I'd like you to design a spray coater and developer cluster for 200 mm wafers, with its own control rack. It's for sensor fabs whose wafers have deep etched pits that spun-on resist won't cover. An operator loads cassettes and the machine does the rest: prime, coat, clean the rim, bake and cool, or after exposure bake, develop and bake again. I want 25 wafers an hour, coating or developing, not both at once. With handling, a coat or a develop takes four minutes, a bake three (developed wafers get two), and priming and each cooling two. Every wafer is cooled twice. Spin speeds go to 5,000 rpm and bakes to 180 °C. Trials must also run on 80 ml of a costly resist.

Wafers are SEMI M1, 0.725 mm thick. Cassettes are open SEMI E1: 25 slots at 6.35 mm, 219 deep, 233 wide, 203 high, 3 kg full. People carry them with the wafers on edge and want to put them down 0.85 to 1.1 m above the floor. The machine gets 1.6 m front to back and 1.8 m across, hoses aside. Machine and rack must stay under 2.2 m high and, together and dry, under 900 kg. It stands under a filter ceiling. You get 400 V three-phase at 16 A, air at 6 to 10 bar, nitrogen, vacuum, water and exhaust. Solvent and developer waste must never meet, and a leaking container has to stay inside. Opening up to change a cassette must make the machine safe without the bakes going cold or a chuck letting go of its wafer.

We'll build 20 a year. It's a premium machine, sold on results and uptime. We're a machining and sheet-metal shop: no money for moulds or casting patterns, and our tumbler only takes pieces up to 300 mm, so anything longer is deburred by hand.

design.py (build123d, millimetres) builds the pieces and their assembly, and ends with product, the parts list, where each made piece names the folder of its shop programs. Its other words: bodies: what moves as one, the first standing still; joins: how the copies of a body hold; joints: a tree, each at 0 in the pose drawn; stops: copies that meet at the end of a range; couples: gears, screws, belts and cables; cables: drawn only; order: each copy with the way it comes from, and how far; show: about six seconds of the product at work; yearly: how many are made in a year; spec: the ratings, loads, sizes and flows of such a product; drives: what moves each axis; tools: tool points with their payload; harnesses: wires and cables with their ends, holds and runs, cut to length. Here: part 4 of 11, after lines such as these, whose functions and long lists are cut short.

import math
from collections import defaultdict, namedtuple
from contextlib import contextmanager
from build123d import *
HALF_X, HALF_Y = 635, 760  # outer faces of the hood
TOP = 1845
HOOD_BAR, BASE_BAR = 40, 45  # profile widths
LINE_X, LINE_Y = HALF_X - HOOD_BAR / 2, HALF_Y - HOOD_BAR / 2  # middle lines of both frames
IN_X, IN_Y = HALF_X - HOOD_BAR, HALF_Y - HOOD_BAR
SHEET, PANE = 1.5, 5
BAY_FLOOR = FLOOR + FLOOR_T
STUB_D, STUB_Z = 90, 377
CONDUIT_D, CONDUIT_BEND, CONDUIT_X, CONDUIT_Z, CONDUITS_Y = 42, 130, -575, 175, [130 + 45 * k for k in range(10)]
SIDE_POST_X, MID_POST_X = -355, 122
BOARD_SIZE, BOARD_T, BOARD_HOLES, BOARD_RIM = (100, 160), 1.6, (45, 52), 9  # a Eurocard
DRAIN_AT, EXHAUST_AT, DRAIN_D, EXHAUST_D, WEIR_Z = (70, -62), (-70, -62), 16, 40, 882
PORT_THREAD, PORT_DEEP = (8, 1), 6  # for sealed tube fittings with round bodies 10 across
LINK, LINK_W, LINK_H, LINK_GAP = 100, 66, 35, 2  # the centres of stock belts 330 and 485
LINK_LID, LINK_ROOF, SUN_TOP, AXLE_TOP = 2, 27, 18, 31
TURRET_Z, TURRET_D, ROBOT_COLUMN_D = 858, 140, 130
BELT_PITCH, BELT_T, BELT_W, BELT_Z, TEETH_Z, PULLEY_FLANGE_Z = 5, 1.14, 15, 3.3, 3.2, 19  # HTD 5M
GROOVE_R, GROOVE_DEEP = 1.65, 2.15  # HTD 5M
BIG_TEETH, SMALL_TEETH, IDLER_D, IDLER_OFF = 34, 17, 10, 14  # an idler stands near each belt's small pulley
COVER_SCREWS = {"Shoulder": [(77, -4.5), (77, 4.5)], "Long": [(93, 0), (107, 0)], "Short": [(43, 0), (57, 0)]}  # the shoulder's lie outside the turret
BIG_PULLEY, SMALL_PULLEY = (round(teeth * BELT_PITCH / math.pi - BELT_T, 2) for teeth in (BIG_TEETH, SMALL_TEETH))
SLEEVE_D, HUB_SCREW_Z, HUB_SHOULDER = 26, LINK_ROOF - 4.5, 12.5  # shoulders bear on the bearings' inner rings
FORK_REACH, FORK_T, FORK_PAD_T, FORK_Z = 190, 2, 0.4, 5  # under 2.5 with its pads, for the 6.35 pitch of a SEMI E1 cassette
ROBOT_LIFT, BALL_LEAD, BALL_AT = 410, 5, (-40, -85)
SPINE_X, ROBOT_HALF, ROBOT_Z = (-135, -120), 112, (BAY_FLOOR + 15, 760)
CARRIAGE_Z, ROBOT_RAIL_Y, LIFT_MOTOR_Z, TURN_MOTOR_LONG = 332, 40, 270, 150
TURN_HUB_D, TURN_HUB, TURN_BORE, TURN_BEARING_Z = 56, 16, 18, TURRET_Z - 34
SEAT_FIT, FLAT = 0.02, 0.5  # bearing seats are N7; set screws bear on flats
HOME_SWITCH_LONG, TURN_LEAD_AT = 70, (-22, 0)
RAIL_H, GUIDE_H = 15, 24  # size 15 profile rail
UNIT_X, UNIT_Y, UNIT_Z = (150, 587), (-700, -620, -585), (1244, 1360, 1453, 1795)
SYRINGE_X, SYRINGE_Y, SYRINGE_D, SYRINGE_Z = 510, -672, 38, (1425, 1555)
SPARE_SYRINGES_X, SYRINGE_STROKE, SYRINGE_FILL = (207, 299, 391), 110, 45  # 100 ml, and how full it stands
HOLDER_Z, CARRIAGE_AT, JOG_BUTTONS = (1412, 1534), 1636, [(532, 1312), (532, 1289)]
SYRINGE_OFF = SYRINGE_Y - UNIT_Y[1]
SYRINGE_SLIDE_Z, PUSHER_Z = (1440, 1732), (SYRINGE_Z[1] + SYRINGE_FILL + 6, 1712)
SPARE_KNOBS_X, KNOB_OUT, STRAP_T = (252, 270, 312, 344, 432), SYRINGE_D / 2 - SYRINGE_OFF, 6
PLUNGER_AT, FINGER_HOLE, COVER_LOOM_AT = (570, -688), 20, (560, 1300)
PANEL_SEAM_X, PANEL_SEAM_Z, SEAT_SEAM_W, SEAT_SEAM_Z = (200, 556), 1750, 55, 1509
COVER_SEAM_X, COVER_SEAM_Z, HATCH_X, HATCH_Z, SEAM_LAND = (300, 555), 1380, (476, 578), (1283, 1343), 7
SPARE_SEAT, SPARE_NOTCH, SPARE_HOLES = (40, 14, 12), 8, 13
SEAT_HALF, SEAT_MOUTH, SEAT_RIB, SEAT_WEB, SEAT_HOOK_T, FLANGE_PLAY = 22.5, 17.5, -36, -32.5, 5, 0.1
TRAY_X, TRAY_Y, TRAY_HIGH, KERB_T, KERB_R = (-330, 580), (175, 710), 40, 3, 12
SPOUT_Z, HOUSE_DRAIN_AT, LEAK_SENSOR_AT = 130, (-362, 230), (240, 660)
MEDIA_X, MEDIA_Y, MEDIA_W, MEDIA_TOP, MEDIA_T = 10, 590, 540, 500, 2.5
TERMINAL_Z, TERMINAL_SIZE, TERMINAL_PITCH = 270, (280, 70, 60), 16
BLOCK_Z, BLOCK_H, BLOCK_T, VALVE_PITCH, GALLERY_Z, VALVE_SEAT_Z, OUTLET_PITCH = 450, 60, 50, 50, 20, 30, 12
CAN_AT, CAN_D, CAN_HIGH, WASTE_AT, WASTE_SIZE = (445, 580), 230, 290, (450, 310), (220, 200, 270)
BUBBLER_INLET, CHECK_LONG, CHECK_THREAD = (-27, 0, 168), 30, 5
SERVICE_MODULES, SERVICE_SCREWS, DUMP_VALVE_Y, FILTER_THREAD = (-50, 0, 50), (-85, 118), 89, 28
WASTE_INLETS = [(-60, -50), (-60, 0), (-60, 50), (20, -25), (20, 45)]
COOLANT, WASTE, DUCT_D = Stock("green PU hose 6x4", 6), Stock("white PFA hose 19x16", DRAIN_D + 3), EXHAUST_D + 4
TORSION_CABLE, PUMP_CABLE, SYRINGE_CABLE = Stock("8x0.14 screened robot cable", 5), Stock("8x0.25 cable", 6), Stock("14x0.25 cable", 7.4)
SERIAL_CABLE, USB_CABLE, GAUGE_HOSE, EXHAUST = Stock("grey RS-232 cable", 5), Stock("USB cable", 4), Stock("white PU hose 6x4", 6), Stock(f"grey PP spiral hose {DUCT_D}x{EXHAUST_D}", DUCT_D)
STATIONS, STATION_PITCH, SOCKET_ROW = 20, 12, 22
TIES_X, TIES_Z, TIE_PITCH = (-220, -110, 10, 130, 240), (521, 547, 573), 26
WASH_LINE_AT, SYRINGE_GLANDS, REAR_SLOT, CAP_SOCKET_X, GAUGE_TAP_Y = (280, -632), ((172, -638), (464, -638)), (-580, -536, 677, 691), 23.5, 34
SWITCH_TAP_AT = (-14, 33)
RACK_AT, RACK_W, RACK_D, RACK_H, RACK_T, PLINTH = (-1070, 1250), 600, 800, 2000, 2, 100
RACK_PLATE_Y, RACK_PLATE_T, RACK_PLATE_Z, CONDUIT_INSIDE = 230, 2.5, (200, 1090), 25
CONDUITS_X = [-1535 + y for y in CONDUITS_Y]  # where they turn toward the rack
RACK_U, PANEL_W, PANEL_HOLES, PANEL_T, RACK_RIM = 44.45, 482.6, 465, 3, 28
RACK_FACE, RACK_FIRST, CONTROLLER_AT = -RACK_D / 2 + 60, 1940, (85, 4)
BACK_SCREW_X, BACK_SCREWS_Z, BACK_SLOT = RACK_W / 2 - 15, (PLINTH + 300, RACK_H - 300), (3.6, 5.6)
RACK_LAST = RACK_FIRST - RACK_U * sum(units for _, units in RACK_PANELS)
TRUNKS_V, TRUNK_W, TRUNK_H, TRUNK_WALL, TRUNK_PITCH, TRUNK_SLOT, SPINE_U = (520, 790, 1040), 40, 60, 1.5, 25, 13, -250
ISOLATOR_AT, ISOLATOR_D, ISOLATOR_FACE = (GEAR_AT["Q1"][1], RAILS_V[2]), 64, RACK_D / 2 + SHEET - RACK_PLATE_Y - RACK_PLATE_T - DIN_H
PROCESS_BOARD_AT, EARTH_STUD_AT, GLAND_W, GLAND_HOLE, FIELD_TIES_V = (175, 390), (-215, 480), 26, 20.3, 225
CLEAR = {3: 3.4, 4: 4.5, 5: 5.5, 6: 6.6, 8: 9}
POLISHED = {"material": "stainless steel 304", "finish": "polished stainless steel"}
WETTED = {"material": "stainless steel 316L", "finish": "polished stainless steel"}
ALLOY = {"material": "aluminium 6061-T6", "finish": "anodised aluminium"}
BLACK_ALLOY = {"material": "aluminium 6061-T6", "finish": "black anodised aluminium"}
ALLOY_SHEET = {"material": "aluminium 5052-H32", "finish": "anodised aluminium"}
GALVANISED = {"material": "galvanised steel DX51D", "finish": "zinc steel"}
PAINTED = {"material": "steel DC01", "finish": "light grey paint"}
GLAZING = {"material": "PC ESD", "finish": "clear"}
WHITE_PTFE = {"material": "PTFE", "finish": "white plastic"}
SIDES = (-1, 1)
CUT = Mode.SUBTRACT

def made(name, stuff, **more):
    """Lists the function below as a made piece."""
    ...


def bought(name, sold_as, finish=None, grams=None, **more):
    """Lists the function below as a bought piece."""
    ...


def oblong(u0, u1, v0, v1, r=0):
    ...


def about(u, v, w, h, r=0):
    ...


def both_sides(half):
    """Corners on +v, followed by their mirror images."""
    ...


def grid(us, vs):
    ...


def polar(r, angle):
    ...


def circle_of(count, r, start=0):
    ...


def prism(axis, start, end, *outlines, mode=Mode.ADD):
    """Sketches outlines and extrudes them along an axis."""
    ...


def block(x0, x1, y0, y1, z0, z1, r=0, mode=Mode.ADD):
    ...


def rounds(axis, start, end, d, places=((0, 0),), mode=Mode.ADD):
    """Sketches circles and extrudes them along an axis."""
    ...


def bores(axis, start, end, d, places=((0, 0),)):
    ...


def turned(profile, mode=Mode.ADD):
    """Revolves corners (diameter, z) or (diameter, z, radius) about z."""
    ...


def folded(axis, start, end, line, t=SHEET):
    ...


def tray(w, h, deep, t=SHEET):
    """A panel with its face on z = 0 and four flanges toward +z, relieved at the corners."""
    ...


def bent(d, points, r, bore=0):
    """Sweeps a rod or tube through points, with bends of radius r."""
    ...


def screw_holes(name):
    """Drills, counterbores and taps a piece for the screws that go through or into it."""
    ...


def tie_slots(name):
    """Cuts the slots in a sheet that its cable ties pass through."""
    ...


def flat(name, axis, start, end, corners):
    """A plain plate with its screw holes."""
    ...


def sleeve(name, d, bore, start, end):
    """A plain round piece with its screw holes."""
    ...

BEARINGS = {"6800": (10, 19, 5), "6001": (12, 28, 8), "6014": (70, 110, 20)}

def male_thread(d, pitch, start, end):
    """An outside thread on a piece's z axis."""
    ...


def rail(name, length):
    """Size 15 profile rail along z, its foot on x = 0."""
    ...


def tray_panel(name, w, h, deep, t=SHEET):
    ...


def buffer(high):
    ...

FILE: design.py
@bought("Low buffer", "rubber buffer 16 x 49, M4 stud", "black rubber", 14, threads=male_thread(4, 0.7, 0, -8))
def make_low_buffer():
    return buffer(CARRIAGE_Z - LIFT_MOTOR_Z - 13)


@bought("Top buffer", "rubber buffer 16 x 5, M4 stud", "black rubber", 4, threads=male_thread(4, 0.7, 0, -8))
def make_top_buffer():
    return buffer(ROBOT_Z[1] - CARRIAGE_Z - ROBOT_LIFT - 13)


@made("Robot top plate", BLACK_ALLOY)
def make_robot_top_plate():
    z = ROBOT_Z[1]
    with BuildPart() as part:
        block(SPINE_X[0], 90, -ROBOT_HALF, ROBOT_HALF, z, z + 12, 6)
        bores("z", z, z + 12, ROBOT_COLUMN_D + 4)
        bores("z", z, z + 12, 24, [BALL_AT])
        bores("z", z + 4, z + 12, 28 - SEAT_FIT, [BALL_AT])
        screw_holes("Robot top plate")
    return part.part


@bought("Robot rail", "profile rail guide size 15", "steel", 760)
def make_robot_rail():
    return rail("Robot rail", 540)


@made("Robot motor shelf", ALLOY)
def make_robot_motor_shelf():
    x, y = BALL_AT
    with BuildPart() as part:
        prism("z", LIFT_MOTOR_Z, LIFT_MOTOR_Z + 12, [(SPINE_X[1], y - 33), (x + 33, y - 33, 4), (x + 33, y + 33, 4), (x - 36, y + 33, 4), (x - 36, y + 18, 4), (SPINE_X[1], y + 18)])
        bores("z", LIFT_MOTOR_Z, LIFT_MOTOR_Z + 12, 50, [BALL_AT])
        screw_holes("Robot motor shelf")
    return part.part


BALL_SET = "servo motor 48 V 200 W with brake, coupling and ball screw 16 x 5"


@bought("Robot lift motor", BALL_SET, "black paint", 1400)
def make_robot_lift_motor():
    with BuildPart() as part:
        prism("z", -112, 0, about(0, 0, 60, 60, 5))
        rounds("z", 0, 3, 49.9)
        turned([(0, 3), (12.1, 3), (12.1, -13.95), (20.1, -13.95), (20.1, -30.05), (0, -30.05)], CUT)
        screw_holes("Robot lift motor")
    return part.part


@bought("Ball screw", BALL_SET, "steel", 830)
def make_ball_screw():
    top = ROBOT_Z[1] - LIFT_MOTOR_Z
    with BuildPart() as part:
        turned([(0, -30), (20, -30), (20, -14), (12, -14), (12, 8), (30, 8), (30, 38), (16, 38), (16, top + 4), (12, top + 4), (12, top + 15), (0, top + 15)])
        turned(oblong(11.5, 13, top + 12, top + 13.1), CUT)
    return part.part


@bought("Circlip", "circlip DIN 471 12 x 1", "blackened steel", 1, flexible=True)
def make_circlip():
    with BuildPart() as part:
        rounds("z", 0, 1, 15.5)
        rounds("z", 0, 1, 4.4, grid([7], (-3, 3)))
        bores("z", 0, 1, 11.5)
        bores("z", 0, 1, 1.7, grid([7], (-3, 3)))
        block(0, 10, -0.6, 0.6, 0, 1, mode=CUT)
    return part.part


@bought("Ball nut", BALL_SET, "steel", 190)
def make_ball_nut():
    with BuildPart() as part:
        turned([(16.1, -20), (28, -20), (28, -10), (48, -10), (48, 0), (27.9, 0), (27.9, 12), (16.1, 12)])
        screw_holes("Ball nut")
    return part.part


@made("Carriage back", ALLOY)
def make_carriage_back():
    return flat("Carriage back", "x", SPINE_X[1] + GUIDE_H, SPINE_X[1] + GUIDE_H + 15, oblong(-62, 62, CARRIAGE_Z - 100, CARRIAGE_Z))


@made("Carriage plate", ALLOY)
def make_carriage_plate():
    back = SPINE_X[1] + GUIDE_H
    with BuildPart() as part:
        prism("z", CARRIAGE_Z, CARRIAGE_Z + 12, [(back, -ROBOT_HALF, 6), (-10, -ROBOT_HALF, 6), (66, -50, 6), (66, 66, 6), (back, 66, 6)])
        bores("z", CARRIAGE_Z, CARRIAGE_Z + 12, 28, [BALL_AT])
        bores("z", CARRIAGE_Z, CARRIAGE_Z + 12, 12, [TURN_LEAD_AT])
        bores("z", CARRIAGE_Z, CARRIAGE_Z + 12, TORSION_CABLE.d)
        screw_holes("Carriage plate")
    return part.part


@made("Robot column", BLACK_ALLOY)
def make_robot_column():
    top = TURRET_Z - 13
    with BuildPart() as part:
        turned([(106, CARRIAGE_Z + 12), (ROBOT_COLUMN_D, CARRIAGE_Z + 12), (ROBOT_COLUMN_D, top), (110.6, top), (110 - SEAT_FIT, top - 1), (110 - SEAT_FIT, TURN_BEARING_Z), (106, TURN_BEARING_Z)])
        screw_holes("Robot column")
    return part.part


def geared_case(name, d, long, shaft, bore=0):
    with BuildPart() as part:
        turned([(bore, -long), (d, -long), (d, 0), (shaft + 0.1, 0), (shaft + 0.1, -13.95), (shaft + 6.1, -13.95), (shaft + 6.1, -20.05), (bore, -20.05)])
        screw_holes(name)
    return part.part


def geared_output(shaft, long):
    turned([(0, -20), (shaft + 6, -20), (shaft + 6, -14), (shaft, -14), (shaft, long), (0, long)])


TURN_MOTOR = "hollow-shaft servo motor 48 V 100 W with strain wave gear size 17, 100:1"
REACH_MOTOR = "servo motor 48 V 50 W with strain wave gear size 14, 100:1"


@bought("Turn motor case", TURN_MOTOR, "black paint", 1300)
def make_turn_motor_case():
    return geared_case("Turn motor case", 76, TURN_MOTOR_LONG, 40, TURN_BORE)


@bought("Turn motor flange", TURN_MOTOR, "steel", 280)
def make_turn_motor_flange():
    with BuildPart() as part:
        geared_output(40, 1)
        rounds("z", 1, TURN_HUB, TURN_HUB_D - 0.02)
        bores("z", -20, TURN_HUB, TURN_BORE)
        screw_holes("Turn motor flange")
    return part.part


@bought("Reach motor case", REACH_MOTOR, "black paint", 700)
def make_reach_motor_case():
    return geared_case("Reach motor case", 50, 125, 10)


@bought("Reach motor shaft", REACH_MOTOR, "steel", 50)
def make_reach_motor_shaft():
    long = 12 + LINK_GAP + AXLE_TOP
    with BuildPart() as part:
        geared_output(10, long)
        block(-5, FLAT - 5, -5, 5, long - 12, long, mode=CUT)
    return part.part


@made("Turn tube", ALLOY)
def make_turn_tube():
    """It sits on the gear's hub; the turret clamps the bearing against its shoulder."""
    hub, top = CARRIAGE_Z + 12 + TURN_MOTOR_LONG + TURN_HUB, TURN_BEARING_Z + 20
    with BuildPart() as part:
        turned([(55, hub), (TURN_HUB_D, hub), (TURN_HUB_D, hub - 13), (TURN_HUB_D + 1, hub - 14), (75, hub - 14), (75, TURN_BEARING_Z), (70, TURN_BEARING_Z), (70, top - 1), (69.4, top), (55, top)])
        screw_holes("Turn tube")
    return part.part


def belt_teeth(count, d, top=SUN_TOP):
    """Round-bottomed HTD grooves in a pulley d across."""
    with BuildSketch(Plane.XY.offset(TEETH_Z)) as grooves:
        with PolarLocations(d / 2 - GROOVE_DEEP + GROOVE_R, count):
            Circle(GROOVE_R)
    extrude(grooves.sketch, top - TEETH_Z, mode=CUT)


@made("Turret", BLACK_ALLOY)
def make_turret():
    """Its boss is the first link's standing pulley; z = 0 is that link's underside."""
    top, under = -LINK_GAP, -LINK_GAP - 12
    with BuildPart() as part:
        turned([(14, under), (50.05, under), (50.05, under - 2), (78, under - 2), (78, under), (TURRET_D, under), (TURRET_D, top, 2), (BIG_PULLEY, top), (BIG_PULLEY, SUN_TOP), (14, SUN_TOP)])
        belt_teeth(BIG_TEETH, BIG_PULLEY)
        screw_holes("Turret")
    return part.part


def link(name, long):
    """Milled hollow from below; it turns about z and carries the next axis at x = long."""
    with BuildPart() as part:
        with BuildSketch(Plane.XY.offset(LINK_LID)):
            with Locations((long / 2, 0)):
                SlotCenterToCenter(long, LINK_W)
        extrude(amount=LINK_H - LINK_LID)
        fillet(part.edges().group_by(Axis.Z)[-1], 3)
        with BuildSketch(Plane.XY.offset(LINK_LID)):
            with Locations((long / 2, 0)):
                SlotCenterToCenter(long, LINK_W - 8)
            SlotArc(Edge.make_line(*COVER_SCREWS[name.split()[0]]), 10, mode=CUT)
        extrude(amount=LINK_ROOF - LINK_LID, mode=CUT)
        rounds("z", SUN_TOP + 0.5, LINK_ROOF, 22)
        rounds("z", SUN_TOP, LINK_ROOF, HUB_SHOULDER)
        bores("z", SUN_TOP, AXLE_TOP, 10 - SEAT_FIT)
        bores("z", LINK_ROOF, LINK_H, SLEEVE_D, [(long, 0)])
        bores("x", -LINK_W / 2, 5 - LINK_W / 2, 4.5, [(0, HUB_SCREW_Z)])  # for the key
        bores("x", long + LINK_W / 2 - 5, long + LINK_W / 2, 4.5, [(0, HUB_SCREW_Z)])
        screw_holes(name)
    return part.part


@made("Shoulder link", BLACK_ALLOY)
def make_shoulder_link():
    return link("Shoulder link", LINK)


@made("Short link", BLACK_ALLOY)
def make_short_link():
    return link("Short link", LINK)


@made("Long link", BLACK_ALLOY)
def make_long_link():
    return link("Long link", 2 * LINK)


def link_cover(name, long, forked=False):
    with BuildPart() as part:
        with BuildSketch():
            with Locations((long / 2, 0)):
                SlotCenterToCenter(long, LINK_W)
            Circle(BIG_PULLEY / 2 + 1, mode=CUT)
            if forked:
                Rectangle(LINK_W, BIG_PULLEY + 2, align=(Align.MAX, Align.CENTER), mode=CUT)
        extrude(amount=LINK_LID)
        screw_holes(name)
    return part.part


@made("Shoulder link cover", {**ALLOY_SHEET, "finish": "black anodised aluminium"})
def make_shoulder_link_cover():
    """It slides in past the turret's boss once the belt is on."""
    return link_cover("Shoulder link cover", LINK, forked=True)


@made("Short link cover", {**ALLOY_SHEET, "finish": "black anodised aluminium"})
def make_short_link_cover():
    return link_cover("Short link cover", LINK)


@made("Long link cover", {**ALLOY_SHEET, "finish": "black anodised aluminium"})
def make_long_link_cover():
    return link_cover("Long link cover", 2 * LINK)


@made("Elbow sleeve", {"material": "aluminium 7075-T6", "finish": "grey anodised aluminium"})
def make_elbow_sleeve():
    """Holds an elbow's bearings, and is the standing pulley of the link above, whose underside is z = 0."""
    low, wide = LINK_ROOF - LINK_H - LINK_GAP, BEARINGS["6800"][1]  # the link's grip closes the lower seat by 0.014
    bore = wide - SEAT_FIT / 2
    with BuildPart() as part:
        turned([(wide, low), (SLEEVE_D - 0.5, low), (SLEEVE_D + SEAT_FIT, low + 1), (SLEEVE_D + SEAT_FIT, -LINK_GAP), (SMALL_PULLEY, 0), (SMALL_PULLEY, SUN_TOP),
                (bore, SUN_TOP), (bore, SUN_TOP - 5), (17, SUN_TOP - 5), (17, low + 5), (wide, low + 5)])
        belt_teeth(SMALL_TEETH, SMALL_PULLEY)
    return part.part


@made("Elbow axle", POLISHED)
def make_elbow_axle():
    """One flat takes the pulley's set screw, the other that of the link above."""
    low, top = TEETH_Z, LINK_H + LINK_GAP + AXLE_TOP
    with BuildPart() as part:
        turned([(4, low), (9.4, low), (10, low + 1), (10, top - 1), (9.4, top), (4, top)])
        block(5 - FLAT, 5, -5, 5, low, HUB_SCREW_Z + 3.5, mode=CUT)
        prism("x", 5 - FLAT, 5, about(0, LINK_H + LINK_GAP + HUB_SCREW_Z, 10, 7), mode=CUT)
    return part.part


def pulley(name, teeth, d):
    with BuildPart() as part:
        turned([(10, TEETH_Z), (d, TEETH_Z), (d, PULLEY_FLANGE_Z), (d + 3, PULLEY_FLANGE_Z), (d + 3, PULLEY_FLANGE_Z + 1), (22, PULLEY_FLANGE_Z + 1),
                (22, LINK_ROOF - 1), (HUB_SHOULDER, LINK_ROOF - 1), (HUB_SHOULDER, LINK_ROOF), (10, LINK_ROOF)])
        belt_teeth(teeth, d, PULLEY_FLANGE_Z)
        screw_holes(name)
    return part.part


@bought("Elbow pulley", "timing pulley HTD 5M for a belt of 15, 17 teeth, bore 10", "aluminium", 24)
def make_elbow_pulley():
    return pulley("Elbow pulley", SMALL_TEETH, SMALL_PULLEY)


@bought("Wrist pulley", "timing pulley HTD 5M for a belt of 15, 34 teeth, bore 10", "aluminium", 95)
def make_wrist_pulley():
    return pulley("Wrist pulley", BIG_TEETH, BIG_PULLEY)


def belt(long, near, far):
    """Its back, without the teeth."""
    lean = math.degrees(math.asin((near - far) / 2 / long))
    with BuildPart() as part:
        with BuildSketch(Plane.XY.offset(BELT_Z)):
            for grow, mode in ((BELT_T, Mode.ADD), (0, CUT)):
                a, b = polar(near / 2 + grow, 90 - lean), polar(far / 2 + grow, 90 - lean)
                with BuildLine():
                    ThreePointArc(a, (-near / 2 - grow, 0), (a[0], -a[1]))
                    Line((a[0], -a[1]), (long + b[0], -b[1]))
                    ThreePointArc((long + b[0], -b[1]), (long + far / 2 + grow, 0), (long + b[0], b[1]))
                    Line((long + b[0], b[1]), a)
                make_face(mode=mode)
        extrude(amount=BELT_W)
    return part.part


@bought("Belt idler", "tension roller 10 x 16 on an eccentric M4 stud, throw 4, self-locking", "stainless steel", 13, threads=male_thread(4, 0.7, 0, -7))
def make_belt_idler():
    """A key turns it against the belt's back, from the top of the link or, with the cover off, from below."""
    start, end = LINK_ROOF - BELT_Z - BELT_W - 0.5, LINK_ROOF - BELT_Z + 0.5
    with BuildPart() as part:
        turned([(0, -7), (4, -7), (4, 0), (8, 0), (8, start), (IDLER_D, start), (IDLER_D, end), (0, end)])
        for z in (-7, end - 2.5):
            prism("z", z, z + 2.5, circle_of(6, 1.15), mode=CUT)
    return part.part


@bought("Shoulder belt", "timing belt HTD 330-5M-15, aramid cord", "black rubber", 18)
def make_shoulder_belt():
    return belt(LINK, BIG_PULLEY, SMALL_PULLEY)


@bought("Elbow belt", "timing belt HTD 485-5M-15, aramid cord", "black rubber", 27)
def make_elbow_belt():
    return belt(2 * LINK, SMALL_PULLEY, SMALL_PULLEY)


@made("Wrist", {**ALLOY, "finish": "polished aluminium"})
def make_wrist():
    with BuildPart() as part:
        block(-22, 45, -20, 20, 0, AXLE_TOP + 2, 2)
        block(20, 45, -20, 20, 0, FORK_Z + FORK_T, mode=CUT)
        turned([(0, 0), (SLEEVE_D + 2, 0), (SLEEVE_D + 2, SUN_TOP + 0.5), (HUB_SHOULDER, SUN_TOP + 0.5), (HUB_SHOULDER, SUN_TOP), (0, SUN_TOP)], CUT)
        bores("z", 0, AXLE_TOP, 10 - SEAT_FIT)
        screw_holes("Wrist")
    return part.part


@made("Fork", WETTED)
def make_fork():
    with BuildPart() as part:
        prism("z", FORK_Z, FORK_Z + FORK_T, both_sides([(21, 20), (85, 20, 30), (160, 60, 30), (FORK_REACH + 21, 60, 4)]))
        prism("z", FORK_Z, FORK_Z + FORK_T, both_sides([(FORK_REACH + 30, 48), (FORK_REACH - 48, 48, 47)]), mode=CUT)
        screw_holes("Fork")
    return part.part


@bought("Fork pad", "FFKM wafer pad 8 x 0.4, self-adhesive", "red rubber", material="rubber FFKM")
def make_fork_pad():
    return sleeve("Fork pad", 8, 0, FORK_Z + FORK_T, FORK_Z + FORK_T + FORK_PAD_T)


# ---------------------------------------------------------------- syringe unit


@made("Syringe panel", POLISHED)
def make_syringe_panel():
    left, right, face = MID_POST_X + HOOD_BAR / 2, IN_X, UNIT_Y[1]
    with BuildPart() as part:
        folded("z", UNIT_Z[0], UNIT_Z[3], [(right, -LINE_Y - 10), (right, face + 2), (left, face + 2), (left, -LINE_Y - 10)], 2)
        prism("x", left, right, oblong(-HALF_Y - 10, face - 75, UNIT_Z[0] + 40, 1630, 5), oblong(-HALF_Y - 10, face - 75, 1670, TOP, 5), mode=CUT)
        prism("y", face, face + 2, *[about(x + 46, HOLDER_Z[1], 34, 18, 2) for x in SPARE_SYRINGES_X], mode=CUT)
        # The seams of the pump's plate and of the spare seats' plates are laser slits
        prism("y", face, face + 2, oblong(*PANEL_SEAM_X, PANEL_SEAM_Z - 1, PANEL_SEAM_Z + 1), *[about(x, SEAT_SEAM_Z, SEAT_SEAM_W, 2) for x in SPARE_SYRINGES_X], mode=CUT)
        bores("y", face, face + 2, CLEAR[4], [(PANEL_SEAM_X[1] + SEAM_LAND, PANEL_SEAM_Z + 3)])
        screw_holes("Syringe panel")
    return part.part


@made("Syringe tray", POLISHED)
def make_syringe_tray():
    with BuildPart() as part:
        folded("x", *UNIT_X, [(UNIT_Y[1], UNIT_Z[1]), (UNIT_Y[0], UNIT_Z[1]), (UNIT_Y[0], UNIT_Z[0]), (UNIT_Y[1], UNIT_Z[0])], 2.5)
        bores("y", UNIT_Y[0], UNIT_Y[1], 16, JOG_BUTTONS)
        bores("z", UNIT_Z[0], UNIT_Z[1], 12, [(UNIT_X[0] + 35, SYRINGE_Y + 10)])
        for z, at in zip(UNIT_Z, SYRINGE_GLANDS):
            bores("z", z - 3, z + 3, 28, [at])
        screw_holes("Syringe tray")
    return part.part


@made("Syringe drive cover", POLISHED)
def make_syringe_drive_cover():
    with BuildPart() as part:
        folded("x", 250, UNIT_X[1], [(UNIT_Y[1] + 2, UNIT_Z[0] + 10), (UNIT_Y[2], UNIT_Z[0] + 10), (UNIT_Y[2], UNIT_Z[2]), (UNIT_Y[1] + 2, UNIT_Z[2])])
        prism("y", UNIT_Y[2] - SHEET, UNIT_Y[2], about(290, 1310, 40, 28, 2), about(*COVER_LOOM_AT, 24, 44, 2), mode=CUT)
        bores("y", UNIT_Y[2] - SHEET, UNIT_Y[2], CLEAR[4], [*grid((320, 340, 400, 420, 480, 500), [1413]), *grid(HATCH_X, HATCH_Z), *grid((568, 578), [1442])])
        # The seams of its two halves and of its hatch are laser slits
        prism("y", UNIT_Y[2] - SHEET, UNIT_Y[2], oblong(*COVER_SEAM_X, COVER_SEAM_Z, COVER_SEAM_Z + SHEET),
              about(sum(HATCH_X) / 2, HATCH_Z[1], HATCH_X[1] - HATCH_X[0] - 2 * SEAM_LAND, SHEET), about(HATCH_X[0], sum(HATCH_Z) / 2, SHEET, HATCH_Z[1] - HATCH_Z[0] - 2 * SEAM_LAND), mode=CUT)
        screw_holes("Syringe drive cover")
    return part.part


@made("Valve box", POLISHED)
def make_valve_box():
    with BuildPart() as part:
        folded("x", 159, 324, [(-682, UNIT_Z[0]), (-682, 1154), (-626, 1154), (-626, 1200)])  # the back flange is low
    return part.part


@bought("Refill valve", "PTFE 3/2 solenoid valve with twin outlet, 24 V 4 W, M12 x 1 stud", "white plastic", 140, threads=male_thread(12, 1, 0, -6))
def make_refill_valve():
    """It turns the syringe to its bottle or to both coaters' lines; the selector valve on a dosing pump opens one of these."""
    with BuildPart() as part:
        turned([(0, -6), (12, -6), (12, 0), (30, 0), (30, 36), (0, 36)])
        block(-18, 18, -18, 18, 36, 76, 3)
        bores("x", -18, -12, 4, [(0, 54), *grid((-10, 0, 10), [66])])
    return part.part


def push_button():
    with BuildPart() as part:
        turned([(0, -20), (16, -20), (16, 0), (19, 0), (18, 2), (13, 2), (13, 1), (12, 1), (12, 2.5), (0, 2.5)])
    return part.part


@bought("Jog button", "push button 16 mm, stainless, with clamp collar", "stainless steel", 22)
def make_jog_button():
    return push_button()


SYRINGE_SLIDE = "stepper slide 24 V 25 W with lead screw 8 x 2 and limit switches"


@bought("Syringe slide", SYRINGE_SLIDE, "black anodised aluminium", 950)
def make_syringe_slide():
    """The pump's pieces have their origin on the panel's face behind the syringe."""
    with BuildPart() as part:
        block(-22, 22, -28, 0, *SYRINGE_SLIDE_Z, 2)
        prism("z", CARRIAGE_AT - 25 - SYRINGE_FILL, CARRIAGE_AT + 25 + SYRINGE_STROKE - SYRINGE_FILL, about(0, -22, 10.1, 12), about(0, -14, 24.1, 12.1), mode=CUT)
        block(-56, -22, -26, 0, 1577, 1698)
        rounds("z", 1453, 1577, 24, [(-46, -14)])
        screw_holes("Syringe slide")
    return part.part


@bought("Syringe carriage", SYRINGE_SLIDE, "aluminium", 110)
def make_syringe_carriage():
    with BuildPart() as part:
        prism("z", CARRIAGE_AT - 25, CARRIAGE_AT + 25, about(0, -24, 10, 12), about(0, -14, 24, 12), oblong(-20, 20, -37, -28.5))
        screw_holes("Syringe carriage")
    return part.part


@made("Plunger pusher", ALLOY)
def make_plunger_pusher():
    """A set screw reaches into the neck of the plunger's button, to draw it up."""
    low, top = PUSHER_Z
    with BuildPart() as part:
        prism("x", -19, 19, [(-37, low), (-37, top), (-47, top), (-47, low + 18, 6), (-70, low + 18), (-70, low)])
        bores("z", low, low + 12, 14, [(0, SYRINGE_OFF)])
        screw_holes("Plunger pusher")
    return part.part


@bought("Pusher grip", "tapered grip 14 x 30, M5 stud", "#b01c30 plastic", 7, threads=male_thread(5, 0.8, 0, -10))
def make_pusher_grip():
    with BuildPart() as part:
        turned([(0, -10), (5, -10), (5, 0), (11, 0), (16, 14), (12, 30, 2), (0, 30)])
    return part.part


SYRINGE = "gas-tight syringe 100 ml with PTFE plunger"


@bought("Syringe barrel", SYRINGE, "#e6e6dc plastic", 45)
def make_syringe_barrel():
    low, high = SYRINGE_Z
    with BuildPart() as part:
        turned([(2, low - 40), (6, low - 40), (8, low), (SYRINGE_D, low), (SYRINGE_D, high - 3), (46, high - 3), (46, high), (34, high), (34, low + 3), (2, low + 3)])
    return part.part


@bought("Syringe plunger", SYRINGE, "white plastic", 80)
def make_syringe_plunger():
    low, top = SYRINGE_Z[0] + 4 + SYRINGE_FILL, PUSHER_Z[0]
    with BuildPart() as part:
        turned([(0, low), (33.95, low), (33.95, low + 12), (26, low + 12), (26, top - 3), (34, top - 3), (34, top), (14, top), (14, top + 11), (0, top + 11)])
        turned(oblong(10, 14, top + 3.5, top + 8), CUT)
    return part.part

@made("Syringe seat", ALLOY)
def make_syringe_seat():
    """A cradle that is screwed to the slide's end and lies on its face. The barrel slides in from the front: the foot takes the plunger's thrust, two hooks over the flange its pull."""
    low, high = SYRINGE_Z
    under, top = high + FLANGE_PLAY, high + FLANGE_PLAY + SEAT_HOOK_T
    with BuildPart() as part:
        prism("x", -SEAT_HALF, SEAT_HALF, [(-70, low - 16), (0, low - 16), (0, SYRINGE_SLIDE_Z[0]), (-28, SYRINGE_SLIDE_Z[0]), (-28, top), (-66, top), (-66, under),
                                           (SEAT_RIB, under), (SEAT_RIB, low), (-70, low)])
        prism("y", -70, SEAT_WEB, oblong(-SEAT_MOUTH, SEAT_MOUTH, low, top + 10, 6), mode=CUT)
        prism("y", -70, 0, oblong(-SEAT_MOUTH, SEAT_MOUTH, high - 10, top + 10, 6), mode=CUT)  # for the flange's rim
        block(-5.5, 5.5, -70, SYRINGE_OFF + 4.5, low - 16, low, mode=CUT)
        screw_holes("Syringe seat")
    return part.part


@made("Spare seat", POLISHED)
def make_spare_seat():
    wide, high, deep = SPARE_SEAT
    with BuildPart() as part:
        prism("y", -deep, 0, about(0, 0, wide, high, 1))
        prism("y", -deep, 4 - deep, about(0, 0, SPARE_NOTCH, high), mode=CUT)
        bores("y", -deep, 4 - deep, 6, grid((-SPARE_HOLES, SPARE_HOLES), [0]))
    return part.part


@bought("Knob pillar", "spacer pillar 10 x 71, acetal, M4 male and female", "white plastic", 9, threads=[
    {"male": True, "d": 4, "pitch": 0.7, "from": [0, 0, 0], "to": [0, 0, -6]}, {"male": False, "d": 4, "pitch": 0.7, "from": [0, 0, KNOB_OUT], "to": [0, 0, KNOB_OUT - 16]}])
def make_knob_pillar():
    with BuildPart() as part:
        turned([(0, -6), (4, -6), (4, 0), (10, 0), (10, KNOB_OUT), (4, KNOB_OUT), (4, KNOB_OUT - 16), (0, KNOB_OUT - 16)])
    return part.part


@made("Syringe strap", GLAZING)
def make_syringe_strap():
    """It keeps the barrel in its cradle; the groove clears the flange."""
    top = SYRINGE_Z[1]
    with BuildPart() as part:
        prism("y", -KNOB_OUT - STRAP_T, -KNOB_OUT, oblong(-35, 35, HOLDER_Z[1], top + 5, 3))
        prism("y", -KNOB_OUT - 4.2, -KNOB_OUT, oblong(-35, 35, top - 3.5, top + 1), mode=CUT)
        bores("y", -KNOB_OUT - STRAP_T, -KNOB_OUT, CLEAR[4], grid((-28, 28), [HOLDER_Z[1] + 8]))
    return part.part


@bought("Index plunger", "index plunger M8 with knob", "black plastic", 18, threads=male_thread(8, 0.75, 0, -8))
def make_index_plunger():
    with BuildPart() as part:
        turned([(0, -8), (8, -8), (8, 0), (12, 0), (12, 8), (8, 8), (8, 18), (13, 18), (13, 28), (21, 30), (21, 37, 2), (0, 37)])
    return part.part


@bought("Thumb screw", "knurled thumb screw M4 x 14", "black plastic", 4, threads=male_thread(4, 0.7, 0, -14))
def make_thumb_screw():
    with BuildPart() as part:
        turned([(0, -14), (4, -14), (4, 0), (9, 0), (9, 3), (16, 3), (16, 10, 2), (0, 10)])
    return part.part


@bought("Clamp knob", "knurled knob 16 on a shank of 71, M4", "black plastic", 11, threads=male_thread(4, 0.7, 0, -6))
def make_clamp_knob():
    with BuildPart() as part:
        turned([(0, -6), (4, -6), (4, 0), (7, 0), (7, KNOB_OUT + 3), (16, KNOB_OUT + 3), (16, KNOB_OUT + 10, 2), (0, KNOB_OUT + 10)])
    return part.part


# ---------------------------------------------------------------- media bay


@made("Tray kerb", POLISHED)
def make_tray_kerb():
    """Flat bar, bent to a frame and seam-welded to the bay's floor: a drip tray of 19 litres."""
    long, wide = TRAY_X[1] - TRAY_X[0], TRAY_Y[1] - TRAY_Y[0]
    with BuildPart() as part:
        prism("z", 0, TRAY_HIGH, about(0, 0, long, wide, KERB_R))
        prism("z", 0, TRAY_HIGH, about(0, 0, long - 2 * KERB_T, wide - 2 * KERB_T, KERB_R - KERB_T), mode=CUT)
    return part.part


@bought("Leak sensor", "optical leak sensor in PFA, on an adhesive foot, 24 V 0.3 W, with 2 m of cable", "white plastic", 20)
def make_leak_sensor():
    with BuildPart() as part:
        turned([(0, 0), (25, 0), (25, 10, 2), (0, 10)])
    return part.part


@made("Media panel", POLISHED)
def make_media_panel():
    """Its face is z = 0; the valve terminal's work ports look through the window."""
    half, top = MEDIA_W / 2, TIES_Z[-1] + TIE_PITCH
    with BuildPart() as part:
        folded("y", BAY_FLOOR, MEDIA_TOP, [(half, -60), (half, 0), (-half, 0), (-half, -60)], MEDIA_T)
        prism("z", -MEDIA_T, 0, about(0, TERMINAL_Z + 4, TERMINAL_SIZE[0] - 36, 52, 8), mode=CUT)
        prism("z", -MEDIA_T, 0, [(15 - half, MEDIA_TOP), (half - 15, MEDIA_TOP), (half - 15, top, 8), (15 - half, top, 8)])
        prism("z", -MEDIA_T, 0, *[about(x - MEDIA_X, z - TIE_PITCH / 2, 8, 3) for x, z in grid(TIES_X, (*TIES_Z, top))], mode=CUT)  # for cable ties
        tie_slots("Media panel")
        screw_holes("Media panel")
    return part.part


def valves_x(count):
    return [(k - (count - 1) / 2) * VALVE_PITCH for k in range(count)]


def outlets_x(count, outlets):
    return [x + (k - (outlets - 1) / 2) * OUTLET_PITCH for x in valves_x(count) for k in range(outlets)]


def valve_block(name, count, fed_from, outlets):
    """A gallery from each end that is fed runs under two valve seats; from the chamber over a seat the outlets lead up."""
    half, chamber_z = count * VALVE_PITCH / 2 + 10, VALVE_SEAT_Z + 3
    with BuildPart() as part:
        block(-half, half, -BLOCK_H / 2, BLOCK_H / 2, 0, BLOCK_T, 3)
        bores("z", GALLERY_Z, BLOCK_T, 5, grid(valves_x(count), [0]))
        for s in fed_from:
            bores("x", s * (half - 2 * VALVE_PITCH + 5), s * half, 12.5, [(0, GALLERY_Z)])
        bores("y", 3, BLOCK_H / 2, 4, grid(outlets_x(count, outlets), [chamber_z]))
        screw_holes(name)
    return part.part


@made("Developer block", WHITE_PTFE)
def make_developer_block():
    """Each arm has a developer valve and a rinse valve of its own; a valve feeds two nozzles that end level with each other."""
    return valve_block("Developer block", 4, SIDES, 2)


@made("Solvent block", WHITE_PTFE)
def make_solvent_block():
    return valve_block("Solvent block", 2, [1], 1)


@bought("Dispense valve", "air-opened PFA diaphragm valve cartridge with suck-back, M20 x 1.5", "white plastic", 110, threads=male_thread(20, 1.5, 0, -13))
def make_dispense_valve():
    """Its spring holds the poppet on the block's seat."""
    with BuildPart() as part:
        turned([(0, VALVE_SEAT_Z - BLOCK_T), (8, VALVE_SEAT_Z - BLOCK_T), (8, -13), (20, -13), (20, 0), (38, 0), (38, 44, 3), (8, 44), (8, 50), (16, 50), (16, 58), (0, 58)])
        bores("y", -19, -13, 4, [(0, 20)])
    return part.part


@bought("Filter capsule", "PTFE filter capsule 0.1 um, M14 x 1.5 outlet", "#e6e6dc plastic", 70, threads=male_thread(14, 1.5, 0, -FILTER_THREAD))
def make_filter_capsule():
    with BuildPart() as part:
        turned([(6, -FILTER_THREAD), (14, -FILTER_THREAD), (14, 0), (22, 0), (22, 6), (36, 10), (36, 70), (14, 76), (14, 86), (6, 86)])
    return part.part


TERMINAL_PORTS_X = [(k - (STATIONS - 1) / 2) * STATION_PITCH for k in range(STATIONS)]


@bought("Valve terminal", "valve terminal, 17 valves and 3 supply plates in vacuum, air and nitrogen zones, with regulator plates, vacuum switches, an exhaust pressure switch on each supply plate, CAN node and M8 ports, 24 V 15 W", "light grey plastic", 1600)
def make_valve_terminal():
    """The vacuum valves are bistable, so that a chuck keeps its wafer without current; all others fall shut and vent their lines."""
    long, high, deep = TERMINAL_SIZE
    with BuildPart() as part:
        prism("z", 0, deep - 24, about(0, 0, long, high, 3))
        prism("z", deep - 24, deep, *[about(x, 0, STATION_PITCH - 1.5, high - 6) for x in TERMINAL_PORTS_X])
        bores("z", 0, 6, 6, grid(TERMINAL_PORTS_X, (-TERMINAL_PITCH / 2, TERMINAL_PITCH / 2)))
        bores("y", high / 2 - 6, high / 2, 4, grid(TERMINAL_PORTS_X, [24]))
        screw_holes("Valve terminal")
    return part.part


@bought("Service unit", "service unit: filter regulators and 24 V 5 W safety dump valve for air and nitrogen, vacuum filter with trap", "dark grey plastic", 1650)
def make_service_unit():
    """Three modules in a row along y, with inlets at +x and two outlets each at the front. Without current, the pilot at the +y end shuts off air and nitrogen and vents their mains."""
    with BuildPart() as part:
        block(-22, 22, SERVICE_SCREWS[0] - 10, SERVICE_SCREWS[1] + 10, 0, 4, 3)
        block(-15, 15, DUMP_VALVE_Y - 15, DUMP_VALVE_Y + 15, 4, 66, 3)
        prism("z", 4, 70, *[about(0, y, 44, 48, 4) for y in SERVICE_MODULES])
        rounds("x", -62, -22, 34, grid(SERVICE_MODULES, [42]))
        bores("x", 14, 22, 8, grid(SERVICE_MODULES, [50]))
        bores("z", 62, 70, 8, grid((-11, 11), SERVICE_MODULES))
        screw_holes("Service unit")
    return part.part


def vessel(d, high, head):
    """A thin-walled can with a dip tube; its head has the liquid port at y = 0 and the gas port at y = 15, both toward -x."""
    with BuildPart() as part:
        turned([(0, 0), (d, 0, d / 12), (d, high, d / 5), (head, high), (head, high + 30, 2), (0, high + 30)])
        turned([(0, 2), (d - 4, 2, d / 12), (d - 4, high - 2, d / 5), (8, high - 2), (8, 8), (4, 8), (4, high + 20), (0, high + 20)], CUT)
        bores("z", high - 3, high + 20, 4, [(0, 15)])
        bores("x", -head / 2, 0, 6, grid((0, 15), [high + 18]))
    return part.part


@bought("Pressure can", "dispensing pressure can 10 l, 316L, 6 bar, with relief valve", "stainless steel", 4200)
def make_pressure_can():
    return vessel(CAN_D, CAN_HIGH, 100)


def check_valve():
    """It screws into a port under z = 0, and takes a 6 x 4 hose at its top; poppet and spring are left out."""
    d = PORT_THREAD[0]
    with BuildPart() as part:
        turned([(4, -CHECK_THREAD), (d, -CHECK_THREAD), (d, 0), (11, 0), (11, CHECK_LONG), (6, CHECK_LONG), (6, CHECK_LONG - 8), (4, CHECK_LONG - 8)])
        prism("z", 0, 8, circle_of(6, 7.5))
        bores("z", 0, 8, 4)
    return part.part


@bought("Bubbler check valve", "check valve 316L with FFKM seat, opens at 0.1 bar from hose 6 to M8 x 1", "stainless steel", 22, threads=male_thread(*PORT_THREAD, 0, -CHECK_THREAD))
def make_bubbler_check_valve():
    """On the dip tube: the liquid stays in the bubbler when its gas line is vented."""
    return check_valve()


@bought("Purge check valve", "check valve 316L with FFKM seat, opens at 1.5 bar from M8 x 1 to hose 6", "stainless steel", 22, threads=male_thread(*PORT_THREAD, 0, -CHECK_THREAD))
def make_purge_check_valve():
    """Nitrogen at 2.5 bar opens it; the priming chamber's vacuum cannot."""
    return check_valve()


@bought("Bubbler", "HMDS bubbler 1 l, 316L, with a 1 bar check valve at its outlet", "stainless steel", 1100)
def make_bubbler():
    can = vessel(100, 150, 50)
    with BuildPart() as part:
        add(can)
        rounds("x", BUBBLER_INLET[0], -20, 14, [BUBBLER_INLET[1:]])
        bores("x", BUBBLER_INLET[0], -20, 6, [BUBBLER_INLET[1:]])
        screw_holes("Bubbler")
    return part.part


@bought("Resist bottle", "resist bottle 1 l, amber glass, with vented dip-tube cap", "#5a3010 plastic", 520)
def make_resist_bottle():
    with BuildPart() as part:
        turned([(0, 0), (90, 0, 6), (90, 160, 15), (40, 185), (46, 185), (46, 205, 2), (0, 205)])
        turned([(0, 3), (84, 3, 4), (84, 158, 12), (34, 183), (6, 183), (6, 8), (4, 8), (4, 205), (0, 205)], CUT)
    return part.part


def canister():
    """Its inlets are couplings that shut when their hoses are taken off; their insides are not drawn."""
    long, wide, high = WASTE_SIZE
    prism("z", 0, high, about(0, 0, long, wide, 25))
    prism("z", 3, high - 3, about(0, 0, long - 6, wide - 6, 22), mode=CUT)
    rounds("z", high, high + 20, DRAIN_D, WASTE_INLETS)
    rounds("z", high, high + 8, DRAIN_D + 12, WASTE_INLETS)
    rounds("z", high, high + 22, 50, [(72, -55)])
    prism("x", 75, 95, [(-10, high), (-10, high + 40, 10), (80, high + 40, 10), (80, high), (68, high), (68, high + 28, 4), (2, high + 28, 4), (2, high)])


@bought("Waste can", "closed stainless solvent waste can 10 l, with five self-sealing inlets and float switch", "stainless steel", 2400)
def make_waste_can():
    """It stands metal to metal on the earthed floor, and breathes up its drains into the bowls' exhaust."""
    with BuildPart() as part:
        canister()
    return part.part


@bought("Drain tank", "HDPE drain tank 10 l, with five self-sealing inlets, outlet and float switch", "#e6e6dc plastic", 900)
def make_drain_tank():
    """Developer and rinse water run on from its spout to the building's drain; the float reports a blockage."""
    back = -WASTE_SIZE[0] / 2
    with BuildPart() as part:
        canister()
        rounds("x", back - 20, back, DRAIN_D, [(0, SPOUT_Z)])
        bores("x", back - 20, back + 3, DRAIN_D - 3, [(0, SPOUT_Z)])
    return part.part


@bought("Dosing pump", "micro gear dosing pump 0.1 to 10 ml/min with filter, purge and selector valves, 24 V 20 W", "stainless steel", 650)
def make_dosing_pump():
    """It draws at -y and delivers at +y, between its purge port and the inlet for the syringe's line."""
    with BuildPart() as part:
        block(-22, 22, -36, 36, 0, 4, 3)
        block(-21, 21, -21, 21, 4, 50, 5)
        block(-18, 18, -18, 18, 50, 80, 4)
        bores("y", -18, 18, 4, [(0, 65)])
        bores("y", 10, 18, 4, grid((-11, 11), [65]))
        screw_holes("Dosing pump")
    return part.part


@made("Damper cap", {"material": "PP", "finish": "dark grey plastic"})
def make_damper_cap():
    """Welded on a damper's spigot; it takes two exhaust hoses, and an inlet left open draws from the bay."""
    with BuildPart() as part:
        turned([(0, -70), (100, -70), (100, -30), (STUB_D + 0.1, -30), (STUB_D + 0.1, -50), (0, -50)])
        bores("z", -70, -50, EXHAUST_D - 2, grid((-CAP_SOCKET_X, CAP_SOCKET_X), [0]))
        bores("z", -70, -56, DUCT_D, grid((-CAP_SOCKET_X, CAP_SOCKET_X), [0]))
        bores("z", -70, -50, GAUGE_HOSE.d, [(0, GAUGE_TAP_Y), SWITCH_TAP_AT])
    return part.part


# ---------------------------------------------------------------- control rack


@made("Rack plinth", {**PAINTED, "finish": "dark grey paint"})
def make_rack_plinth():
    """Its face is the rack's floor, so z points down. The robot's cables rise in front of the mounting plate, the others at its foot."""
    face = -RACK_PLATE_Y - RACK_PLATE_T
    with BuildPart() as part:
        tray(RACK_W, RACK_D, PLINTH, RACK_T)
        prism("x", RACK_W / 2 - RACK_T, RACK_W / 2, oblong(RACK_AT[0] - CONDUITS_X[-1] - 25, RACK_AT[0] - CONDUITS_X[0] + 25, PLINTH - CONDUIT_D - 6, PLINTH + 10, 5), mode=CUT)
        prism("y", -RACK_D / 2, RACK_T - RACK_D / 2, about(-SPINE_U, PLINTH, 24, 50, 8), mode=CUT)
        block(60, 200, -80, 340, 0, RACK_T, 20, CUT)
        block(-260, 230, face - 25, face + 35, 0, RACK_T, 8, CUT)
        bores("z", 0, RACK_T, GLAND_HOLE, [(-SPINE_U, face - GLAND_W)])
    return part.part


@bought("Safety reset", "push button 16 mm, 1 NO 24 V, with clamp collar", "#1f5fbf plastic", 15)
def make_safety_reset():
    return push_button()


@made("Rack button side", PAINTED)
def make_rack_button_side():
    """The side toward the machine, with the keyboard station's stop button and the safety reset."""
    return tray_panel("Rack button side", RACK_D, RACK_H - PLINTH, RACK_RIM, RACK_T)


@made("Rack side", PAINTED)
def make_rack_side():
    return tray_panel("Rack side", RACK_D, RACK_H - PLINTH, RACK_RIM, RACK_T)


@made("Rack roof", PAINTED)
def make_rack_roof():
    half, drop = RACK_D / 2, RACK_H - RACK_FIRST
    with BuildPart() as part:
        folded("x", RACK_RIM - RACK_W / 2, RACK_W / 2 - RACK_RIM, [(-half, drop), (-half, 0), (half, 0), (half, drop)])
    return part.part


@made("Rack back", PAINTED)
def make_rack_back():
    """Air enters by the lower slots and leaves by the upper; the isolator's handle stands through it."""
    faces = RACK_D / 2, RACK_D / 2 + SHEET
    with BuildPart() as part:
        prism("y", *faces, oblong(4 - RACK_W / 2, RACK_W / 2 - 4, PLINTH, RACK_H - 4, 3))
        prism("y", *faces, *[about(x, z, 6, 90, 2) for x, z in grid(range(-210, 211, 20), (PLINTH + 90, RACK_H - 130))], mode=CUT)
        bores("y", *faces, ISOLATOR_D + 2, [(-ISOLATOR_AT[0], ISOLATOR_AT[1])])
        prism("y", *faces, *[about(s * BACK_SCREW_X, BACK_SCREWS_Z[1], *BACK_SLOT, BACK_SLOT[0] / 2) for s in SIDES], mode=CUT)  # the lower screws place it, the upper have slots
        screw_holes("Rack back")
    return part.part


@made("Rack front", PAINTED)
def make_rack_front():
    """Shuts the cable space under the keyboard drawer."""
    return flat("Rack front", "y", RACK_FACE - SHEET, RACK_FACE, oblong(-PANEL_W / 2, PANEL_W / 2, PLINTH, round(RACK_LAST - 1), 1))


@made("Rack upright", GALVANISED)
def make_rack_upright():
    """Tapped along its height, so that it serves either side."""
    half = (RACK_FIRST - PLINTH - 10) / 2
    with BuildPart() as part:
        folded("z", -half, half, [(225, RACK_FACE), (RACK_W / 2 - RACK_T, RACK_FACE), (RACK_W / 2 - RACK_T, RACK_FACE + 30)], 3)
        screw_holes("Rack upright")
    return part.part


def rack_face(units):
    prism("z", 0, PANEL_T, about(0, 0, PANEL_W, units * RACK_U - 0.8, 1))


def blank_panel(units):
    with BuildPart() as part:
        rack_face(units)
        screw_holes(f"Blank panel {units}U")
    return part.part


@made("Blank panel 1U", ALLOY_SHEET)
def make_blank_panel_1u():
    return blank_panel(1)


@made("Blank panel 3U", ALLOY_SHEET)
def make_blank_panel_3u():
    return blank_panel(3)


@made("Controller panel", ALLOY_SHEET)
def make_controller_panel():
    with BuildPart() as part:
        rack_face(5)
        prism("z", 0, PANEL_T, about(*CONTROLLER_AT, 238, 168, 2), mode=CUT)
        screw_holes("Controller panel")
    return part.part


ROBOT_CONTROLLER = "three-axis robot controller 230 V 500 W with handles and a two-channel safety input that cuts servo power"


@bought("Robot controller", ROBOT_CONTROLLER, "black paint", 9000)
def make_robot_controller():
    with BuildPart() as part:
        prism("z", -330, 0, about(0, 0, 236, 166, 2))
        prism("z", 0, 3, about(0, 0, 266, 178, 2))
        prism("z", -6, 3, *[about(-30 + 8.8 * (k - 5.5), 1, 4.4, 80 if k in (0, 11) else 104, 2) for k in range(12)], mode=CUT)
        rounds("z", 3, 5, 7, [(29, -68)])
        rounds("z", 3, 3.5, 9, grid((-110, 110), (-46, 46)))
        bores("z", 1, 3.5, 3, grid((-110, 110), (-46, 46)))
        bores("z", -3, 3, 4.5, grid((-82.5, 22.5), (-51.5, 53.5)))  # the fan's four holes
        screw_holes("Robot controller")
    return part.part


@bought("Controller handle", ROBOT_CONTROLLER, "aluminium", 30)
def make_controller_handle():
    with BuildPart() as part:
        bent(8, [(0, -64, 3), (0, -64, 36), (0, 64, 36), (0, 64, 3)], 10)
        rounds("z", 3, 8, 14, grid([0], (-64, 64)))
    return part.part


COMPUTER = "industrial computer 6U on a 1U fan tray, 230 V 300 W, with its drives and a CAN card"
CADDY_FRONT, DISKETTE_FRONT = about(-131, 39, 149, 42, 1), about(-132, -25, 102, 26, 1)
CAGE_BACK = about(-131, 11, 149, 98, 1)


@bought("Computer", COMPUTER, "#a4a4ac paint", 12000)
def make_computer():
    with BuildPart() as part:
        prism("z", -300, 0, about(0, 0, 440, 258, 2))
        rack_face(6)
        prism("z", -300, 0, about(0, -3.4 * RACK_U, 430, RACK_U + 4))
        prism("z", 0, PANEL_T, about(0, -3.5 * RACK_U, PANEL_W, RACK_U - 0.8, 1))
        prism("z", PANEL_T, 5.5, about(0, 0, 427, 262))
        prism("z", -300, -297, *[about(x, 0, 5, 110, 2) for x in range(40, 141, 10)], *[about(x, 40, 14, 100) for x in range(-110, -9, 20)], mode=CUT)  # fan and card slots
        prism("z", -4, 0, CAGE_BACK, mode=CUT)
        prism("z", 0, 5.5, CADDY_FRONT, DISKETTE_FRONT, mode=CUT)
        prism("z", 5.5, 8, about(0, 129, 427, 3), about(0, -129, 427, 3))
        prism("z", 6.5, 8, *[about(5 * k, y, 2, 1.6) for k, y in grid(range(-42, 43), (-129, 129))], mode=CUT)  # the rails' perforated strips
        rounds("z", 5.5, 9, 7, [*grid((-205, 0, 205), (-124, 124)), (-131, -60)])
        screw_holes("Computer")
    return part.part


@bought("Disc drive", COMPUTER, "black plastic", 30)
def make_disc_drive():
    with BuildPart() as part:
        prism("z", 5.5, 9, about(-131, 82, 149, 43, 1))
        prism("z", 8, 9, about(-131, 89, 132, 20, 1), about(-77, 68, 18, 5, 1), mode=CUT)
    return part.part


@bought("Drive cage", COMPUTER, "#d4cfb4 plastic", 55)
def make_drive_cage():
    """The hard disk's caddy and the diskette drive."""
    with BuildPart() as part:
        prism("z", -4, 0, CAGE_BACK)
        prism("z", 0, 13, CADDY_FRONT)
        prism("z", 7, 13, about(-139, 32, 92, 20, 5), mode=CUT)
        prism("z", 12.4, 13, *[about(-131, y, 149, 0.8) for y in (44, 46.5, 49)], *[about(x, 24, 1.5, 5) for x in (-81, -74)], mode=CUT)
        rounds("z", 12, 15, 14, [(-77, 40)])
        bores("z", 13, 15, 8, [(-77, 40)])
        prism("z", 0, 10, DISKETTE_FRONT)
        prism("z", 7, 10, about(-132, -21, 92, 4), about(-132, -27, 34, 14), about(-160, -32, 6, 2.5), mode=CUT)
        prism("z", 10, 12, about(-104, -33, 14, 5))
    return part.part


@bought("Reset button", COMPUTER, "red plastic", 3)
def make_reset_button():
    with BuildPart() as part:
        rounds("z", 5.5, 22, 12, [(-131, -77)])
    return part.part


@bought("Keyboard drawer", "19 inch keyboard drawer 1U", "black paint", 4000)
def make_keyboard_drawer():
    with BuildPart() as part:
        prism("z", -300, 0, about(0, 0, 440, 40))
        rack_face(1)
        screw_holes("Keyboard drawer")
    return part.part


@made("Rack mounting plate", GALVANISED)
def make_rack_mounting_plate():
    """The process board lies over its window."""
    half, (u, v) = RACK_W / 2 - RACK_T, PROCESS_BOARD_AT
    with BuildPart() as part:
        folded("z", *RACK_PLATE_Z, [(-half, RACK_PLATE_Y + 30), (-half, RACK_PLATE_Y), (half, RACK_PLATE_Y), (half, RACK_PLATE_Y + 30)], RACK_PLATE_T)
        prism("y", RACK_PLATE_Y, RACK_PLATE_Y + RACK_PLATE_T, about(-u, v, BOARD_SIZE[1] + 6, BOARD_SIZE[0] - 2 * BOARD_RIM, 3), mode=CUT)
        tie_slots("Rack mounting plate")
        screw_holes("Rack mounting plate")
    return part.part


@made("Conduit plate", POLISHED)
def make_conduit_plate():
    with BuildPart() as part:
        folded("y", CONDUITS_Y[0] - 35, CONDUITS_Y[-1] + 80, [(CONDUIT_X, CONDUIT_Z + 35), (CONDUIT_X, BAY_FLOOR), (CONDUIT_X + 40, BAY_FLOOR)], 2)
        bores("x", CONDUIT_X, CONDUIT_X + 2, CONDUIT_D, grid(CONDUITS_Y, [CONDUIT_Z]))
    return part.part


def conduit_corners(number):
    x, run, floor = CONDUITS_X[number - 1], RACK_AT[1] - RACK_W / 2 + CONDUIT_INSIDE - CONDUITS_Y[number - 1], CONDUIT_D / 2
    return [(CONDUIT_X + 10, 0, CONDUIT_Z), (-690, 0, CONDUIT_Z), (-800, 0, floor), (x, 0, floor), (x, run, floor)]


def conduit_way(number, lift=0):
    """Points along a conduit's middle, or so far above it, from the machine to the rack."""
    path = Pos(0, CONDUITS_Y[number - 1], lift) * FilletPolyline(*conduit_corners(number), radius=CONDUIT_BEND)
    return [[round(v) for v in path @ (k / 24)] for k in range(25)]
